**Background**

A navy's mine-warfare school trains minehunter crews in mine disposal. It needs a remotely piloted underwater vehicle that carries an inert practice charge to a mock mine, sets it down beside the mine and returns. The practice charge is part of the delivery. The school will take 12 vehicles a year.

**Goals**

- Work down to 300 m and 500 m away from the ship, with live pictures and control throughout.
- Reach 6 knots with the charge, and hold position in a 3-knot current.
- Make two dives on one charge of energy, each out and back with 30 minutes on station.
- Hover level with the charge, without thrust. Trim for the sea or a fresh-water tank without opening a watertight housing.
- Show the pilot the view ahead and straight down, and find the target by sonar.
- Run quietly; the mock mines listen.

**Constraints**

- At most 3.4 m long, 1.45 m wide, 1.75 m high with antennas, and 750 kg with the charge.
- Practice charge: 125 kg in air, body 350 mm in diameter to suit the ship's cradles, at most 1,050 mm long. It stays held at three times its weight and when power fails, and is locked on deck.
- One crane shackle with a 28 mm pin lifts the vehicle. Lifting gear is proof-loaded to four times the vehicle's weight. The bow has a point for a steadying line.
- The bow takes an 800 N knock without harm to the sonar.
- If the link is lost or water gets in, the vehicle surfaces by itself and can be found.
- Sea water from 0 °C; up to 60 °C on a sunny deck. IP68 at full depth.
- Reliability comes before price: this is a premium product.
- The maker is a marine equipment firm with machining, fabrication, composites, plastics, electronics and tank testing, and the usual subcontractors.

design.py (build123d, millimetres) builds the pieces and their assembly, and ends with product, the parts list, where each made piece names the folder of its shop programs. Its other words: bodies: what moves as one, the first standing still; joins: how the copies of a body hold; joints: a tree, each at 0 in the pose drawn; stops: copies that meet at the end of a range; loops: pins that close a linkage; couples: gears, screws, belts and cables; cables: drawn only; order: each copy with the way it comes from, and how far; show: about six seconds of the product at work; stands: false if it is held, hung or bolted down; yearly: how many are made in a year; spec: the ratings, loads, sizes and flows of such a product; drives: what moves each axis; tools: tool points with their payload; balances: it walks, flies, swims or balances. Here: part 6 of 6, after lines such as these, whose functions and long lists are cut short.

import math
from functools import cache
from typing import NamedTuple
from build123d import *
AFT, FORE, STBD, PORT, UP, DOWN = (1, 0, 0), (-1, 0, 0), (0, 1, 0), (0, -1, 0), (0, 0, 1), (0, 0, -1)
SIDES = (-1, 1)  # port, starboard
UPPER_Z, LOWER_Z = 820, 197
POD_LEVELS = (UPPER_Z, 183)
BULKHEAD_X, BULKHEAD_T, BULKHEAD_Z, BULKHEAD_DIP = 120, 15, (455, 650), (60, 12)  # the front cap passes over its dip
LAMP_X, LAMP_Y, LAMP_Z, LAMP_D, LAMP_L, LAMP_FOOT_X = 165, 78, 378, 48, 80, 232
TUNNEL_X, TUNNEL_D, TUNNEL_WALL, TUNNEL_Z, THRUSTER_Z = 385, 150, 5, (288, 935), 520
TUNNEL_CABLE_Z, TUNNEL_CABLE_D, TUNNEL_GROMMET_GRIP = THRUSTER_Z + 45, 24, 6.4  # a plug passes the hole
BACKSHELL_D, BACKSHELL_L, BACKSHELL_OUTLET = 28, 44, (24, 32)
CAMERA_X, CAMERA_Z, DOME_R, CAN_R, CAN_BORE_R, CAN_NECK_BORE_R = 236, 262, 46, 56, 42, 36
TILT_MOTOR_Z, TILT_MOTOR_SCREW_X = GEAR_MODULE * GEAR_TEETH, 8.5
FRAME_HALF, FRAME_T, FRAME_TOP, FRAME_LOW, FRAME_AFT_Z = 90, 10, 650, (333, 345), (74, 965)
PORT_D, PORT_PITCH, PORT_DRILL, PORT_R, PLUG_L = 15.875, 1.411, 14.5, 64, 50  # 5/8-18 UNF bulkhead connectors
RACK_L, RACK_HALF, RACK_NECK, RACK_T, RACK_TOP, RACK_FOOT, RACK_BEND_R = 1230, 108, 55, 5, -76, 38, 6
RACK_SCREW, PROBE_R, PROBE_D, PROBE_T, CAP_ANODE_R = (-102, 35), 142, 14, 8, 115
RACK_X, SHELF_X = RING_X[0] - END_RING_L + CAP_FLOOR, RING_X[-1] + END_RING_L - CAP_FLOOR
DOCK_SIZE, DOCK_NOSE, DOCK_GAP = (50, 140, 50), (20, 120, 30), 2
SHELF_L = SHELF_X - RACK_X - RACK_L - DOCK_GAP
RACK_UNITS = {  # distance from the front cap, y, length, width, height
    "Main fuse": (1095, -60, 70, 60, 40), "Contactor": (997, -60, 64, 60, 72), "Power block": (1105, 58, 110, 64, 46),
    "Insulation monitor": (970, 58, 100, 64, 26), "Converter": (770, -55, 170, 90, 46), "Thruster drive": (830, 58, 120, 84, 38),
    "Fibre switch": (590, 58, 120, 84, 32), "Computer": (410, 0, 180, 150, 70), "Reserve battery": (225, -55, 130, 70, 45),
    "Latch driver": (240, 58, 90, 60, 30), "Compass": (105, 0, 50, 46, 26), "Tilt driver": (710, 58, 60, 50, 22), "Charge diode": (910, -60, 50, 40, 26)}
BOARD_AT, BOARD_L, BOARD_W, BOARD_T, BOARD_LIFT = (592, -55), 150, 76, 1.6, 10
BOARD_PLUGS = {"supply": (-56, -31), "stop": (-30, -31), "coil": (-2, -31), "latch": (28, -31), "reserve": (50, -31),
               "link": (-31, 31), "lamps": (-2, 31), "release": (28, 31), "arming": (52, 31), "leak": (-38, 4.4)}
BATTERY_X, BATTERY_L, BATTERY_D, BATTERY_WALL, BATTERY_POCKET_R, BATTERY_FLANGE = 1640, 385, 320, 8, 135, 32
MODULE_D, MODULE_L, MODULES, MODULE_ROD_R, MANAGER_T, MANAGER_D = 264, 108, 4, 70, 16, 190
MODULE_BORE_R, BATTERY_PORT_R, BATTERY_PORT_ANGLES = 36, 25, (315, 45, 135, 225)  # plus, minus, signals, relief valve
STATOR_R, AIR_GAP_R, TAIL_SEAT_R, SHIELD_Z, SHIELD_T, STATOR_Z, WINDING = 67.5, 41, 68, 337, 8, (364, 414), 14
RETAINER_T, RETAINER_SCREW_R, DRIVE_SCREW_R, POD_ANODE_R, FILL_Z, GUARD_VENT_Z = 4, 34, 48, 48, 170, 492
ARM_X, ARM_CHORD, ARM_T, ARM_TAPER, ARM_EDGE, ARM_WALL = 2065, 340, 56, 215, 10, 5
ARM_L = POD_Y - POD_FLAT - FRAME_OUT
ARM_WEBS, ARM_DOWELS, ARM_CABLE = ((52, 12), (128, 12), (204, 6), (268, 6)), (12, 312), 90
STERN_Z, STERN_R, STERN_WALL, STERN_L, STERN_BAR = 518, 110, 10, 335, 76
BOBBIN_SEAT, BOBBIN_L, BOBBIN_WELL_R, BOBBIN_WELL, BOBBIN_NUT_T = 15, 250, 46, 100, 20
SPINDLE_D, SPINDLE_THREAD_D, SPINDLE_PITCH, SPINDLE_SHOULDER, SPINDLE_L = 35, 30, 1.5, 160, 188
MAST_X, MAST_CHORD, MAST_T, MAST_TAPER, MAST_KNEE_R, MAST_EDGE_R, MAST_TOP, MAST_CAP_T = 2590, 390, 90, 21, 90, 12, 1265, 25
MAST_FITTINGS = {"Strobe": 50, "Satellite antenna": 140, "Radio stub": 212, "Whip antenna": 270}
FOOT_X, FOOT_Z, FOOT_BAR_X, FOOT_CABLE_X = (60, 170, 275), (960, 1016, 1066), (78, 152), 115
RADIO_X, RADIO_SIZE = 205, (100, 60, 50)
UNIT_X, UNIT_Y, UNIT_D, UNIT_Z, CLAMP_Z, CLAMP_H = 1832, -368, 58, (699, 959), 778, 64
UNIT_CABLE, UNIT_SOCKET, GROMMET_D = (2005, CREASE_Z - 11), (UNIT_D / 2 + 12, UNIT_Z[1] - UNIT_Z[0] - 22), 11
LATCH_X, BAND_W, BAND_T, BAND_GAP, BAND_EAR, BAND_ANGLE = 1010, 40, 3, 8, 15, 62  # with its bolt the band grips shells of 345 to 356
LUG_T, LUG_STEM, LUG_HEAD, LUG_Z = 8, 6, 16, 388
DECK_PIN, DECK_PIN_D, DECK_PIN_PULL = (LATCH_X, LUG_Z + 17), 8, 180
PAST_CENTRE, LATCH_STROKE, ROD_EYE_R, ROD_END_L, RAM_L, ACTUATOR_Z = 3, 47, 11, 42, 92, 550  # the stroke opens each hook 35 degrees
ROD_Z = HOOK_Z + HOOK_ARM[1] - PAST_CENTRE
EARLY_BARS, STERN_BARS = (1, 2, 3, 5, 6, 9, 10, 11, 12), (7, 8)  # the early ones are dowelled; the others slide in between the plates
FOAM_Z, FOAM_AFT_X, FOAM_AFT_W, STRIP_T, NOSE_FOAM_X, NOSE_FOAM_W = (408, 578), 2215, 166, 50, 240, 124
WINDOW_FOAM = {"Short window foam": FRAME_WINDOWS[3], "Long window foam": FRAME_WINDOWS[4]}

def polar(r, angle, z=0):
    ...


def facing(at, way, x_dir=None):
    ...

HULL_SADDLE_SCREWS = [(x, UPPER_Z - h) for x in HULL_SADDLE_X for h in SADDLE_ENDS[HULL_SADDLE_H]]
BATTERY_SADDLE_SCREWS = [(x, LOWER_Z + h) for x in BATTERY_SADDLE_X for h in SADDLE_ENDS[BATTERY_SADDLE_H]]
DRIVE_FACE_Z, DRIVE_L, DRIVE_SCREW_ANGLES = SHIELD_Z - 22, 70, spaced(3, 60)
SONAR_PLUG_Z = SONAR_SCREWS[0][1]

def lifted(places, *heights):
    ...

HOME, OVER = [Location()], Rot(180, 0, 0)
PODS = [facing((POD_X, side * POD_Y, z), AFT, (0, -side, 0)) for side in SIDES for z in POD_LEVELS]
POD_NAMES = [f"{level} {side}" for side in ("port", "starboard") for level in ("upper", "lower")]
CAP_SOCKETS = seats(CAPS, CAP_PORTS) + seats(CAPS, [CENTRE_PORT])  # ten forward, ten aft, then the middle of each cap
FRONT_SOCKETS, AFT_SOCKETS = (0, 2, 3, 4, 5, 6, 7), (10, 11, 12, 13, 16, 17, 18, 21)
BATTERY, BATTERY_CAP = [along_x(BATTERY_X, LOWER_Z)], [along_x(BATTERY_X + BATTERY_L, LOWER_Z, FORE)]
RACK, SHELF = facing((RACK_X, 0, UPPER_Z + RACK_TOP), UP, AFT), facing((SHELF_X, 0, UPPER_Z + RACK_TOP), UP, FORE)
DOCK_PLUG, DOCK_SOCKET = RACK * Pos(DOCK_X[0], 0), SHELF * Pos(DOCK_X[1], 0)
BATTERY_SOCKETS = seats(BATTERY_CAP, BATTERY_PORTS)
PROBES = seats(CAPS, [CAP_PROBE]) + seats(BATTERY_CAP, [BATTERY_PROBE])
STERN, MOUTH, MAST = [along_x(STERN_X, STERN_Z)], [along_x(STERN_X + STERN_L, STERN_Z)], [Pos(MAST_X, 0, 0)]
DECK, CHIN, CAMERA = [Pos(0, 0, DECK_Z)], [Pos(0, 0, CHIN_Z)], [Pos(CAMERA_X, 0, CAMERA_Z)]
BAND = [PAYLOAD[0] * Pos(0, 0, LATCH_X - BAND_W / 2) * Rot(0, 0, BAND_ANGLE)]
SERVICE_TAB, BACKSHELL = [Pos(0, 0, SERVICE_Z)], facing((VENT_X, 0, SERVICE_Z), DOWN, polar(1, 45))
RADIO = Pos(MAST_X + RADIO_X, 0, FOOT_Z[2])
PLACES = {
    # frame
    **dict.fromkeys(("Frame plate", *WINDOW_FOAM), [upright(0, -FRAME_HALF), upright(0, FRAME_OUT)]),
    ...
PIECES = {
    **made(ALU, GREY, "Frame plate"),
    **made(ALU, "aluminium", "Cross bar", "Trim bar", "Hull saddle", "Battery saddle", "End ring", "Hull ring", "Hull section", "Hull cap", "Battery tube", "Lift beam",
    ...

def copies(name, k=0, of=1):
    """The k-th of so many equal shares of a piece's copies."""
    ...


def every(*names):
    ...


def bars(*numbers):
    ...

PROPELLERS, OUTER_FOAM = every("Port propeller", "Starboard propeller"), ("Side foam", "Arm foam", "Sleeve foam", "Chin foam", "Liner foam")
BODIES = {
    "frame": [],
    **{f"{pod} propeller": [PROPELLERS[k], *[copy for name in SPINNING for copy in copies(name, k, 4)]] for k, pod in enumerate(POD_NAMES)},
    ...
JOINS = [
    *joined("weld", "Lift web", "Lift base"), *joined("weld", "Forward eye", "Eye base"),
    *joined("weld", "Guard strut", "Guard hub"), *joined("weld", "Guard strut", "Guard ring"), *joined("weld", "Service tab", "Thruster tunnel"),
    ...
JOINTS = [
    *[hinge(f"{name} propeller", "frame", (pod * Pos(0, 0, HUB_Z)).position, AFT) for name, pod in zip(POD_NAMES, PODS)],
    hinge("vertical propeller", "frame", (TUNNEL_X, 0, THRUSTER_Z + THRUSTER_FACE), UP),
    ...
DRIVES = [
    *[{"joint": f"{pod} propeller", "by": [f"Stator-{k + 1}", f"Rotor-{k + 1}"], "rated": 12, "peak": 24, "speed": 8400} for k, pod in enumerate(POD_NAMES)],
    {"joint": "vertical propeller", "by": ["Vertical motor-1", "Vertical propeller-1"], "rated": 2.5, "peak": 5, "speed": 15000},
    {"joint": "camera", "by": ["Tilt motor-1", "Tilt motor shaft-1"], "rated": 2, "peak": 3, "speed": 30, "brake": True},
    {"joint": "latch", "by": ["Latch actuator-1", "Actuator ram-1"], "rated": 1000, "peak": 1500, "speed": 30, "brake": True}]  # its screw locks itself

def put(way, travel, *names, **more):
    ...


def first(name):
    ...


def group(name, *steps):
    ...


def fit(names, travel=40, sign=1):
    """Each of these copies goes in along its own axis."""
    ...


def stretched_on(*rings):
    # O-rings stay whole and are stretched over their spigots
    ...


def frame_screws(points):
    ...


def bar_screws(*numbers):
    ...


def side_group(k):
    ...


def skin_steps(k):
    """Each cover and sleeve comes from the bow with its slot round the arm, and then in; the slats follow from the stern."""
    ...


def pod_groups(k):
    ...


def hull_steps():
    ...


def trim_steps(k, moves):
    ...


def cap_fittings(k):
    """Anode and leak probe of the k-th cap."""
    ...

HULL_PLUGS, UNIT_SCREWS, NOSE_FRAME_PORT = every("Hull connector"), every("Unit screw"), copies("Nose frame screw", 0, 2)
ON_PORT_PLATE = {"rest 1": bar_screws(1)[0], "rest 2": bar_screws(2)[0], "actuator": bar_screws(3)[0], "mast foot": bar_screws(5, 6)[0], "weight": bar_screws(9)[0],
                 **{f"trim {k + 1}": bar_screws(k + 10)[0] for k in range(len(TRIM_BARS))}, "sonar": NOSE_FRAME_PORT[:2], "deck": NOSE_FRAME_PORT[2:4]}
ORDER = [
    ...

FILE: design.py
    *[group(f"trim {n}", first(f"Trim bar-{n}"), *fit([bolt], 120)) for n, bolt in enumerate(every("Trim bolt", "Short trim bolt"), 1)],
    group("sonar", first("Sonar bulkhead-1"), put(FORE, 60, "Sonar head-1", *every("Upper rail post", "Lower rail post")), *fit(every("Bulkhead screw", "Post screw"))),
    group("deck", first("Sensor deck-1"), put(UP, 20, *every("Lamp")), *fit(every("Lamp screw"))),

    *[step for name, screws in ON_PORT_PLATE.items() for step in (put(STBD, 200, f"@{name}"), *fit(screws))], put(STBD, 200, "Tunnel collar-1"), *fit(NOSE_FRAME_PORT[4:]),
    put(STBD, 200, *every("Latch pin")), *fit(copies("Latch washer", 0, 2)), *fit(copies("Latch screw", 0, 2)),
    *[group(f"hook {n}", first(f"Latch hook-{n}"), *fit([f"Hook bush-{n}"], 20)) for n in (1, 2)],
    put(STBD, 200, *copies("Hook spacer", 0, 2)), put(STBD, 130, "Lug guide-1"), put(STBD, 120, "@hook 1", "@hook 2"),
    *fit(every("Latch link"), 30), *fit(every("Link pin", "Rod pin"), 40, -1), put(DOWN, 14, *every("E-clip")), put(STBD, 110, "Lug guide-2"), put(STBD, 100, *copies("Hook spacer", 1, 2)),
    put(STBD, 200, *every("Bay foam", "Short foam", "Stern foam", "Sonar foam", "Tunnel foam", "Crown foam")), put(STBD, 200, *every("Upper foam", "Lower foam", "Strip foam", "Short strip foam")),
    side_group(1), put(STBD, 60, "@starboard side"), *fit(copies("Latch washer", 1, 2)), *fit(bar_screws(*EARLY_BARS)[1] + copies("Nose frame screw", 1, 2) + copies("Latch screw", 1, 2)),

    group("shelf", first("Dock shelf-1"), put(UP, 20, "Dock socket-1"), *fit(UNIT_SCREWS[-2:])),
    group("aft cap", first("Hull cap-2"), stretched_on(*copies("Cap O-ring", 1, 2)), *cap_fittings(2), *fit(HULL_PLUGS[len(FRONT_SOCKETS):] + copies("Power connector", 0, 2) + ["Optical connector-1"]),
          put(FORE, 40, "@shelf"), *fit(copies("Rack foot screw", 1, 2))),
    group("hull", *hull_steps(), put(AFT, SHELF_L + 60, "@aft cap"), *fit(copies("Cap screw", 1, 2)), put(DOWN, 40, *every("Hull saddle")), *fit(every("Hull saddle screw"), 60),
          put(UP, 20, "Lift beam-1"), *fit(every("Beam screw")),
          group("lifting plate", first("Lift base-1"), put(UP, 20, "Lift web-1")), group("lifting eye", first("Eye base-1"), put(UP, 20, "Forward eye-1")),
          put(UP, 20, "@lifting plate", "@lifting eye"), *fit(every("Lift washer")), *fit(every("Lift bolt", "Eye bolt"))),
    put(UP, 450, "@hull"), *fit(sum(frame_screws(HULL_SADDLE_SCREWS), [])),
    group("aerial", first("Cross bar-4"), put(UP, 40, "Aerial-1"), *fit(["Stud nut-2"])), put(UP, 80, "@aerial"), *fit(sum(bar_screws(4), [])),

    group("battery nose", first("Battery nose-1"), stretched_on("Battery O-ring-1"), *fit(every("Test valve"))),
    group("battery", first("Battery cap-1"), stretched_on("Battery O-ring-2"), *cap_fittings(3), *fit(every("Battery connector", "Module rod") + copies("Power connector", 1, 2) + ["Relief valve-2"]),
          *[put(FORE, 480, module) for module in every("Battery module", "Battery manager")],
          *fit(every("Module nut")), put(FORE, 480, "Battery tube-1"), put(FORE, 130, "@battery nose"), *fit(every("Battery joint screw")),
          put(UP, 40, *every("Battery saddle")), *fit(every("Battery saddle screw"), 60)),
    put(DOWN, 400, "@battery"), *fit(sum(frame_screws(BATTERY_SADDLE_SCREWS), [])),

    put(AFT, 60, "Upper former-1", "Lower former-1"), *fit(every("Former screw"), 60),
    *[group(f"{level} tail cone", first(f"{level} tail-1"), put(FORE, 280, f"{level} tail foam-1")) for level in ("Upper", "Lower")],
    put(AFT, 260, "@Upper tail cone", "@Lower tail cone"), *fit(every("Tail screw")),
    *[put(way, 80, *[copy for name in layer for copy in copies(name, k, 2)]) for layer in (WINDOW_FOAM, OUTER_FOAM) for k, way in enumerate((PORT, STBD))],
    *fit(every("Pod arm"), 100), *fit(every("Arm screw"), ARM_L + 20), *fit(every("Tip dowel")),
    # All leads are laid and plugged to the aft cap before the skin goes on. Their free plugs wait at the arms' tips, the mast's foot, the stern, the port panel and the nose.
    *[step for k in range(len(PODS)) for step in pod_groups(k)],
    *skin_steps(0), *skin_steps(1), *fit(every("Cover screw", "Slat screw", "Slide screw")),
    group("spindle", first("Bobbin spindle-1"), *fit(["Optical connector-2", "Optical connector-3"])),
    group("stern", first("Bobbin tube-1"), put(FORE, 30, "Bobbin plate-1"), put(AFT, 400, "@spindle"), put(FORE, 20, *bars(*STERN_BARS)), *fit(every("Stern screw"))),
    put(AFT, 400, "@stern"), *fit(sum(bar_screws(*STERN_BARS), [])),
    put(AFT, 320, "Fibre bobbin-1"), put(AFT, 180, "Bobbin nut-1"), put(AFT, 30, "Bell mouth-1"), *fit(every("Mouth screw")),
    group("panel 1", first("Forward panel-1"), put(STBD, 20, "Panel foam-1"), *fit(every("Grommet"), 12)),
    group("panel 2", first("Starboard forward panel-1"), put(PORT, 20, "Panel foam-2")),
    *[group(f"aft panel {n}", first(f"{side} aft panel-1"), put(way, 20, f"Aft panel foam-{n}")) for n, side, way in ((1, "Port", STBD), (2, "Starboard", PORT))],
    put(PORT, 200, "@panel 1", "@aft panel 1"), put(STBD, 200, "@panel 2", "@aft panel 2"), *fit(every("Knee screw")),

    # The rack, with every fuse and unit, is a drawer on the front cap: it slides in on its runners, into the dock, with hull, covers and pods in place.
    # To draw it on deck, the nose fairing and the float come off and the tunnel lifts out.
    group("deck units", first("Rack deck-1"), put(DOWN, 20, *every("Rack runner")), *fit(every("Runner screw")), put(UP, 20, *every(*RACK_UNITS, "Dock plug", "Board spacer")), put(UP, 20, "Safety board-1"),
          *fit(UNIT_SCREWS[:-2] + every("Board screw"))),
    group("rack", first("Hull cap-1"), stretched_on(*copies("Cap O-ring", 0, 2)), *cap_fittings(1), *fit(HULL_PLUGS[:len(FRONT_SOCKETS)] + every("Vacuum port", "Depth sensor", "Arming switch") + ["Relief valve-1"]),
          put(AFT, 40, "@deck units"), *fit(copies("Rack foot screw", 0, 2))),
    put(FORE, RACK_X + RACK_L + 40, "@rack"), *fit(copies("Cap screw", 0, 2)),
    group("duct", first("Thruster duct-1"), *fit(every("Duct insert"), 20)),
    group("tunnel", first("Thruster tunnel-1"), put(FORE, 20, "Service tab-1"), *fit(every("Service socket")), *fit(every("Socket backshell")),
          put(DOWN, 380, "Vertical motor-1", "Vertical propeller-1"), *fit(every("Tunnel grommet"), 12), *fit(every("Thruster screw")), put(UP, 40, "@duct"), *fit(every("Duct screw"), 15)),
    put(UP, 760, "@tunnel"), *fit(every("Tunnel screw")),
    group("float", first("Nose foam-1"), put(AFT, 20, "Core foam-1"), put(PORT, 20, "Temple foam-1"), put(STBD, 20, "Temple foam-2"), put(AFT, 20, *every("Cheek foam"))),
    put(FORE, 560, "@float"), *fit(every("Float sleeve"), 280), *fit(every("Float washer"), 220), *fit(every("Float screw"), 280),
    put(FORE, 720, "Nose fairing-1"), *fit(every("Panel washer")), *fit(every("Panel screw", "Nose top screw")), put(FORE, 70, *every("Guard rail")), *fit(every("Rail screw")),
    group("chin", first("Chin plate-1"), put(DOWN, 20, "Nose bracket-1"), *fit(every("Bracket screw"))),
    put(DOWN, 90, *every("Chin spacer")), put(DOWN, 40, "@chin"), *fit(every("Chin screw"), 110),
    group("tilt unit", first("Camera yoke-1"), put(PORT, 80, "Tilt motor-1", "Tilt motor shaft-1"), *fit(every("Tilt motor screw")), put(FORE, 40, "Tilt camera-1"), put(PORT, 70, "Tilt axle-1"),
          put(STBD, 20, "Tilt gear-1"), put(STBD, 20, "Tilt gear-2"), *fit(every("Gear set screw", "Camera set screw"), 10)),
    group("dome", first("Camera dome-1"), stretched_on("Dome O-ring-1")),
    group("chin camera", first("Camera can-1"), *fit(every("Camera connector")), put(DOWN, 100, "@tilt unit"), *fit(every("Yoke screw"), 100), put(DOWN, 60, "@dome"), put(DOWN, 60, "Dome bezel-1"),
          *fit(every("Dome screw"))),
    put(DOWN, 180, "@chin camera"), *fit(every("Bezel screw"), 90),
    group("mast top", first("Mast cap-1"), *fit(every(*MAST_FITTINGS))),
    group("mast", first("Mast-1"), put(FORE, 100, "Mast camera-1"), put(UP, 50, "Mast ledge-1"), put(UP, 40, "@mast top")), put(UP, 160, "@mast"), *fit(every("Mast washer")), *fit(every("Mast screw")),
    group("transponder", first("Clamp jaw-1"), put(AFT, 40, "Transponder-1"), put(AFT, 40, "Clamp jaw-2"), *fit(every("Jaw screw"), 60),
          put(UP, 130, "Clamp bar-2"), put(DOWN, 90, "Clamp bar-1"), put(AFT, 60, "Clamp foot-1"), *fit(every("Clamp bar screw"), 90), *fit(every("Clamp bar nut"))),
    put(PORT, 30, "Clamp saddle-1"), put(FORE, 220, "@transponder"), *fit(every("Clamp foot screw")),

    *trim_steps(0, [(0, 0, -150)]), *trim_steps(1, [(0, 0, -400)]), *trim_steps(2, [(0, 0, -55), (60, 0, 0), (0, 0, -100)]),
    group("payload nose", first("Payload cap-1"), put(FORE, 20, "Payload handle-1"), *fit(every("Front handle screw"), 90), *fit(every("Tie rod"))),
    group("payload tail", first("Payload plate-1"), put(AFT, 20, "Payload handle-2"), *fit(every("Aft handle screw"))),
    group("band", first("Payload band-1"), put(UP, 20, "Lug saddle-1"), put(UP, 20, "Payload lug-1"), put((BAND[0] * Pos(1, 0)).position - BAND[0].position, 30, *every("Band block"))),
    # The grout is poured round a tube that keeps the tie rod's way open; the tube is not drawn
    group("payload", first("Payload shell-1"), {"put": ["Grout-1"], "in_place": "poured"}, put(FORE, 840, "@payload nose"), put(AFT, 40, "@payload tail"), *fit(every("Tie rod nut"), 60),
          put(AFT, 420, "@band"), *fit(every("Band screw"), 120), *fit(every("Band nut"))),
    # The payload is jacked up between the open hooks, which then shut.
    put(DOWN, 200, "@payload"), *fit(every("Deck pin"), DECK_PIN_PULL)]


# ---------------------------------------------------------------- cables


def lead(d, start, via, end, body="frame", reach=None):
    """From one terminal to another, each of which looks along its z, with rounded corners; the last may lie on a moving body."""
    reach = reach or 3.5 * d
    corners = [start.position, (start * Pos(0, 0, reach)).position, *map(Vector, via), (end * Pos(0, 0, reach)).position, end.position]
    through = [["frame", list(corners[0]), list(start.z_axis.direction)]]
    for k, (a, b, c) in enumerate(zip(corners, corners[1:], corners[2:])):
        room = min((b - a).length * (0.95 if k == 0 else 0.48), (c - b).length * (0.95 if k == len(corners) - 3 else 0.48), 6 * d)
        through += [["frame", list(b + way * (side * room)), list(way)] for side, way in zip(SIDES, ((b - a).normalized(), (c - b).normalized()))]
    if body != "frame":
        through = through[:-2]
    return {"d": d, "finish": "black rubber", "through": through + [[body, list(corners[-1]), list(-end.z_axis.direction)]]}


def bend(d, start, end):
    """One smooth curve from terminal to terminal."""
    return {"d": d, "finish": "black rubber", "through": [["frame", list(at.position), list(at.z_axis.direction * way)] for at, way in ((start, 1), (end, -1))]}


def plug(k):
    return CAP_SOCKETS[k] * Pos(0, 0, PLUG_L)


def stud(socket, length=28):
    return socket * Pos(0, 0, -length) * OVER


def unit_terminal(place, length, height, end, y=0):
    return place * Pos(end * (length / 2 - 8), y, height + 8)


def terminal(name, end, y=0):
    """end: 1 forward, -1 aft."""
    length, _, height = RACK_UNITS[name][2:]
    return unit_terminal(PLACES[name][0], length, height, -end, y)


def on_board(name):
    return PLACES["Safety board"][0] * Pos(*BOARD_PLUGS[name], BOARD_T)


DOCK_WAYS = {12: 10, 11: 5, 13: 10, 10: 5, 14: 11, 21: 5, "probe": 2, 15: 11, 19: 3, 16: 10, 18: 3, 17: 10}  # the aft cap's ports from port to starboard, and their leads' diameters


def dock_y(way):
    return 11 * (list(DOCK_WAYS).index(way) - (len(DOCK_WAYS) - 1) / 2)


def behind_dock(way):
    return DOCK_SOCKET * facing((-DOCK_SIZE[0] / 2, -dock_y(way), DOCK_SIZE[2] / 2), FORE)


def inside(k):
    """Where the rack's leads to a port end: on its stud in the front cap, or on its contacts in the dock's plug."""
    return DOCK_PLUG * Pos(0, dock_y(k), DOCK_SIZE[2]) if k in DOCK_WAYS else stud(CAP_SOCKETS[k])


def jumper(d, start, end, via=()):
    """Inside the hull: each end rises to the loom over the rack."""
    top = UPPER_Z + 50 + 5 * d

    def riser(at):
        x, y, z = at.position
        if at.z_axis.direction.Z > 0.5:
            return [Vector(x, y, top)]
        out = (at * Pos(0, 0, 7 * d)).position
        return [out] + [Vector(out.X, y, top)] * (top - z > 7 * d)

    return lead(d, start, (list(via) or riser(start)) + riser(end)[::-1], end, reach=1)


def round_the_foot(probe, deck, height):
    """From a leak probe up past the neck of the deck on its cap."""
    return [(probe * Pos(0, 0, 18)).position] + [(deck * Pos(*at)).position for at in ((42, 30, -54), (36, 75, -19), (36, 75, height))]


def pod_cables(k, socket, via):
    """The outer lead, power and CAN from the rack, and the leads inside the pod."""
    pod, (side, z) = PODS[k], (SIDES[k // 2], POD_LEVELS[k % 2])
    connector = PLACES["Pod connector"][k]
    way = [(x, side * y, h) for x, y, h in via] + [(ARM_X + ARM_CABLE, side * (30 if via else PORT_R), z)]
    return [lead(12, plug(socket), way, connector * Pos(0, 0, PLUG_L), reach=None if via else 1),
            jumper(10, terminal("Power block", 1), inside(socket)), jumper(4, terminal("Computer", -1), inside(socket)),
            bend(9, stud(connector, 12), pod * facing((20, 0, DRIVE_FACE_Z - DRIVE_L - 12), DOWN)),
            bend(9, pod * facing((DRIVE_SCREW_R, 0, DRIVE_FACE_Z), UP), pod * facing((DRIVE_SCREW_R, 0, STATOR_Z[0] - WINDING), DOWN))]


def past_tunnel(side):
    return [(440, side * 82, 720), (410, side * 82, 640), (265, side * 82, 640)]


def up_the_mast(y):
    return [(2190, y, 924), (2645, y, 924), (MAST_X + FOOT_CABLE_X, y, 924), (MAST_X + FOOT_CABLE_X, y, FOOT_Z[2] + 100)]


UPPER_POD_WAY, LOWER_POD_WAY = [], [(2120, 40, 690), (2155, 30, 400)]
BATTERY_PLUGS = lifted(BATTERY_SOCKETS, PLUG_L)
MANAGER_X = BATTERY_X + BATTERY_L - MODULES * MODULE_L
RADIO_FORE, RADIO_AFT = [unit_terminal(RADIO, RADIO_SIZE[0], RADIO_SIZE[2], end) for end in SIDES]
CAMERA_STUD, SPINDLE_SOCKETS = stud(PLACES["Camera connector"][0]), PLACES["Optical connector"][1:]
PROBE_LEADS = [probe * Pos(4, 0, PROBE_T) for probe in PROBES]
FOAM_GAP_Y, POLES = (FOAM_AFT_W / 2 + FRAME_HALF) / 2, (8, -8)
CABLES = [
    # from the aft cap's ports to the dock's socket
    *[bend(d, stud(CAP_SOCKETS[k]), behind_dock(k)) for k, d in DOCK_WAYS.items() if k != "probe"],
    # battery to power block: plus and minus
    *[lead(11, plug(14 + k), [], BATTERY_PLUGS[k]) for k in (0, 1)],
    *[bend(d, stud(BATTERY_SOCKETS[k]), BATTERY_CAP[0] * facing(polar(MODULE_BORE_R - d / 2, BATTERY_PORT_ANGLES[k], MODULES * MODULE_L), DOWN)) for k, d in enumerate((11, 11, 6))],
    *[jumper(11, inside(14 + k), terminal("Main fuse", 1, y)) for k, y in enumerate(POLES)],
    jumper(11, terminal("Main fuse", -1, POLES[0]), terminal("Contactor", 1)), jumper(11, terminal("Contactor", -1), terminal("Power block", -1, POLES[0])),
    jumper(11, terminal("Main fuse", -1, POLES[1]), terminal("Power block", -1, POLES[1])),
    # thrusters
    *pod_cables(0, 12, UPPER_POD_WAY), *pod_cables(1, 13, LOWER_POD_WAY), *pod_cables(2, 17, UPPER_POD_WAY), *pod_cables(3, 16, LOWER_POD_WAY),
    jumper(6, terminal("Power block", 1), terminal("Thruster drive", -1)), jumper(4, terminal("Computer", -1), terminal("Thruster drive", -1)), jumper(6, terminal("Thruster drive", 1), inside(5)),
    lead(8, plug(5), [(476, -10, 700), (500, 0, 640), (500, 0, TUNNEL_CABLE_Z)], facing((TUNNEL_X + 32, 0, TUNNEL_CABLE_Z), AFT)),
    # 24 V and signals on the rack
    *[jumper(5, terminal(a, 1), terminal(b, -1)) for a, b in (
        ("Main fuse", "Converter"), ("Power block", "Insulation monitor"), ("Converter", "Computer"), ("Converter", "Fibre switch"), ("Converter", "Reserve battery"),
        ("Fibre switch", "Computer"), ("Insulation monitor", "Computer"), ("Computer", "Compass"), ("Computer", "Latch driver"), ("Converter", "Tilt driver"), ("Computer", "Tilt driver"))],
    jumper(4, terminal("Tilt driver", 1), inside(7)),
    *[jumper(4, terminal("Computer", 1 if k < 10 else -1), inside(k)) for k in (2, 7, 9, 10, 11, 21)], *[jumper(3, terminal("Reserve battery", 1), inside(k)) for k in (10, 11)],
    # safety board, service socket and leak probes
    jumper(5, terminal("Converter", 1), on_board("supply")), jumper(4, terminal("Reserve battery", 1), on_board("reserve")), jumper(3, on_board("link"), terminal("Computer", -1)),
    jumper(3, on_board("coil"), terminal("Contactor", 1)), jumper(4, on_board("latch"), terminal("Latch driver", -1)), jumper(4, terminal("Latch driver", 1), inside(4)),
    jumper(4, on_board("stop"), inside(0)), jumper(3, on_board("release"), inside(18)), *[jumper(3, on_board("lamps"), inside(k)) for k in (3, 6)],
    jumper(4, inside(0), terminal("Charge diode", 1)), jumper(4, terminal("Charge diode", -1), terminal("Main fuse", -1)), jumper(3, inside(0), inside(21)),
    jumper(3, inside(0), terminal("Reserve battery", 1)), jumper(3, on_board("arming"), inside(20)),
    lead(7, plug(0), [(435, 82, 865), (345, 82, 861)], BACKSHELL * facing((BACKSHELL_OUTLET[0], 0, BACKSHELL_OUTLET[1]), AFT)),
    lead(8, plug(21), [(2180, 0, UPPER_Z), (2190, 12, 330), (2190, 18, BATTERY_PLUGS[2].position.Z)], BATTERY_PLUGS[2]),
    jumper(2, PROBE_LEADS[0], on_board("leak"), round_the_foot(PROBE_LEADS[0], RACK, 136)), jumper(2, inside("probe"), on_board("leak")),
    lead(2, PROBE_LEADS[1], round_the_foot(PROBE_LEADS[1], SHELF, DOCK_SIZE[2] / 2), behind_dock("probe"), reach=12),
    lead(2, PROBE_LEADS[2], [(x, 0, LOWER_Z - MODULE_D / 2 - 1.5) for x in (BATTERY_X + 100, MANAGER_X - MANAGER_T / 2)], facing((MANAGER_X - MANAGER_T / 2, 0, LOWER_Z - MANAGER_D / 2), DOWN)),
    # fibre
    jumper(3, terminal("Fibre switch", -1), inside(19)),
    lead(5, plug(19), [(2170, FOAM_GAP_Y, 700), (2630, FOAM_GAP_Y, 700), (2630, FOAM_GAP_Y, STERN_Z)], SPINDLE_SOCKETS[0] * Pos(0, 0, PLUG_L)),
    bend(2, *map(stud, SPINDLE_SOCKETS)),
    lead(3, SPINDLE_SOCKETS[1] * Pos(0, 0, PLUG_L), [(STERN[0] * Pos(0, 30, z)).position for z in (SPINDLE_L + PLUG_L + 16, SPINDLE_L + 20)], STERN[0] * facing((0, BOBBIN_WELL_R, SPINDLE_L + 20), PORT), reach=None),
    # mast: the antennas' leads are coaxial
    lead(9, plug(10), up_the_mast(-4), RADIO_AFT, reach=42),
    lead(4, stud(PLACES["Aerial"][0], 30), up_the_mast(6) + [(RADIO_FORE.position.X, 0, FOOT_Z[2] + 100)], RADIO_FORE),
    *[lead(4, RADIO_FORE if x < RADIO_X else RADIO_AFT, [(MAST_X + 110, 0, MAST_TOP - 48)] * (name == "Strobe"), stud(PLACES[name][0], MAST_CAP_T), reach=20) for name, x in MAST_FITTINGS.items()],
    bend(4, RADIO_FORE, PLACES["Mast camera"][0] * Pos(0, 0, 80)),
    # transponder, drop weight, latch and nose
    lead(6, plug(11), [(2075, -60, UNIT_CABLE[1]), (UNIT_CABLE[0] + 2, -60, UNIT_CABLE[1]), (UNIT_CABLE[0], -190, UNIT_CABLE[1]), (UNIT_X + 62, UNIT_Y + 20, 750)],
         PLACES["Transponder"][0] * facing((UNIT_SOCKET[0], 0, UNIT_SOCKET[1]), AFT)),
    lead(5, plug(18), [(2190, 70, 700), (2190, FOAM_GAP_Y, 350), (2560, FOAM_GAP_Y, 350)], PLACES["Drop weight"][0] * Pos(0, 0, 30)),
    lead(6, plug(4), [(490, 50, 660), (540, 60, 586), (655, 72, 586), (655, 72, 635), (LATCH_X - 50, 72, 635), (LATCH_X + 35, 80, 600)], facing((LATCH_X + 35, 19, 600), STBD)),
    lead(8, plug(2), [*past_tunnel(1), (188, 60, 635)], facing((BULKHEAD_X + 40, 0, SONAR_PLUG_Z), AFT)),
    lead(8, plug(7), [*past_tunnel(-1), (182, -60, 635), (182, -60, 436)], PLACES["Camera connector"][0] * Pos(0, 0, PLUG_L)),
    *[lead(6, plug(k), [(490, side * 70, 600), (385, side * 86, 450)], facing((LAMP_X + LAMP_L, side * LAMP_Y, LAMP_Z), AFT)) for k, side in ((6, -1), (3, 1))],
    lead(1.5, CAMERA_STUD, [(CAMERA_X + x, y, CAMERA_Z + z) for x, y, z in ((-24, 0, 66), (-27, -26, 60), (-28, -26, 44), (-28, 0, 36))], CAMERA[0] * Pos(-16, 0, 12), "camera"),
    lead(2, CAMERA_STUD, [], CAMERA[0] * Pos(0, 0, TILT_MOTOR_Z + 11))]

THRUST = {f"{pod} propeller": -1 if k < 2 else 1 for k, pod in enumerate(POD_NAMES)}

product = {
    "name": "Underwater vehicle",
    "yearly": 12,
    "pieces": PIECES,
    "bodies": BODIES,
    "joins": JOINS,
    "joints": JOINTS,
    "loops": [{"between": [f"{end} link", "latch rod"], "at": [LATCH_X, 0, ROD_Z], "axis": list(STBD)} for end in ("forward", "aft")],
    "couples": [{"follows": "tilt pinion", "drive": "camera", "ratio": -1, "between": ["Tilt gear-2", "Tilt gear-1"]}],
    "stops": [{"joint": "latch", "at": 0, "between": ["Rod end-1", "Latch pin-3"]}],
    "drives": DRIVES,
    "tools": [{"on": "Latch hook-1", "at": [LATCH_X, 0, LUG_Z], "payload_kg": 125}],
    "balances": True,
    "stands": False,
    # Electrics. The main leads are single cores of 25 mm2, one plus and one minus; every other cable carries both poles. The battery modules plug into each other in series.
    # 130 V, 64 A, 125 A peak: modules > manager > power connectors (200 A) > main fuse (125 A) > contactor > power block > four pod drives (14 A, 28 A peak, 4 mm2)
    #     and the vertical thruster's drive (5 A, 10 A peak). Each pod drive feeds its stator and reads its Hall sensors and thermistor.
    #     All that passes the aft cap crosses the dock, so that the rack is drawn without unplugging anything there.
    # CAN: the computer commands the four pod drives (through the signal pins of their power leads), the vertical thruster's drive, the latch driver and the tilt driver, and reads the battery manager.
    # Fibre: the bobbin's plug > optical connector in the spindle's aft end > splice > optical connector in its forward end > optical connector in the aft cap > dock > fibre switch > computer.
    # 24 V, 16 A: main fuse > converter > computer, fibre switch, tilt driver, safety board and the reserve's charger. The computer feeds and reads the sonar, cameras, compass, depth sensor,
    #     radio unit, transponder and insulation monitor. It reads the hull's vacuum, so the seals are checked with the skin on.
    # Chin camera, 12 pins: supply 2, video 2; from the tilt driver motor 2, brake 2, encoder 4.
    # 24 V reserve, 2 Ah: it keeps up the safety board, the drop weight's release, the transponder, and the radio unit's beacon and strobe when the main supply is gone.
    #     Its outputs are on only while the deck plug bridges its remote input.
    # Safety board: its 5 V watchdog holds the contactor's coil and the latch driver's supply through the stop loop in the deck plug. Pulling that plug, the console's stop,
    #     a leak or a silent computer cuts all thrusters and the latch, which stays shut. After a leak, or ten minutes of silence, it burns the drop weight's wire.
    #     The arming switch lies in series with that wire, so that the weight cannot drop on deck or on the crane.
    #     Lamps, release, reserve and stop loop each have their own fuse. It reads the probes on both hull caps; the battery manager reads the battery's.
    #     Its plugs differ in series or number of ways; only those of the contactor's coil and the latch driver, which lie in parallel, are alike.
    # Service socket, 8 pins: the deck plug closes the stop loop (2), wakes the battery manager (2) and switches the reserve on (2). In its place the charger's long plug feeds 10 A
    #     through the charge diode and its own fuse (2); those pins are dead during a dive.
    # The cables are tied to the frame every 200 mm; the ties are not drawn
    "cables": CABLES,
    "order": ORDER,
    "show": [
        {"move": {"deck pin": DECK_PIN_PULL}, "seconds": 0.4},
        {"light": True, "seconds": 0.3},
        {"move": {name: hand * 1440 for name, hand in THRUST.items()}, "seconds": 2, "steady": True},
        {"move": {"vertical propeller": 1080, "camera": -90, **{name: hand * 1800 for name, hand in THRUST.items()}}, "seconds": 1.5},
        {"move": {"latch": LATCH_STROKE}, "seconds": 0.7},
        {"move": {"release": 200}, "seconds": 1},
        {"move": {"camera": 20, "vertical propeller": 0, **dict.fromkeys(THRUST, 0)}, "seconds": 1.2}],
    # Without the payload it is 53 kg light and rises bow first; the drop weight gives 7 kg to come up with the payload on.
    # payload included.
    "spec": {"grams": 650000, "size": [3070, 1285, 1565], "volts": 130, "ip": 68},
}
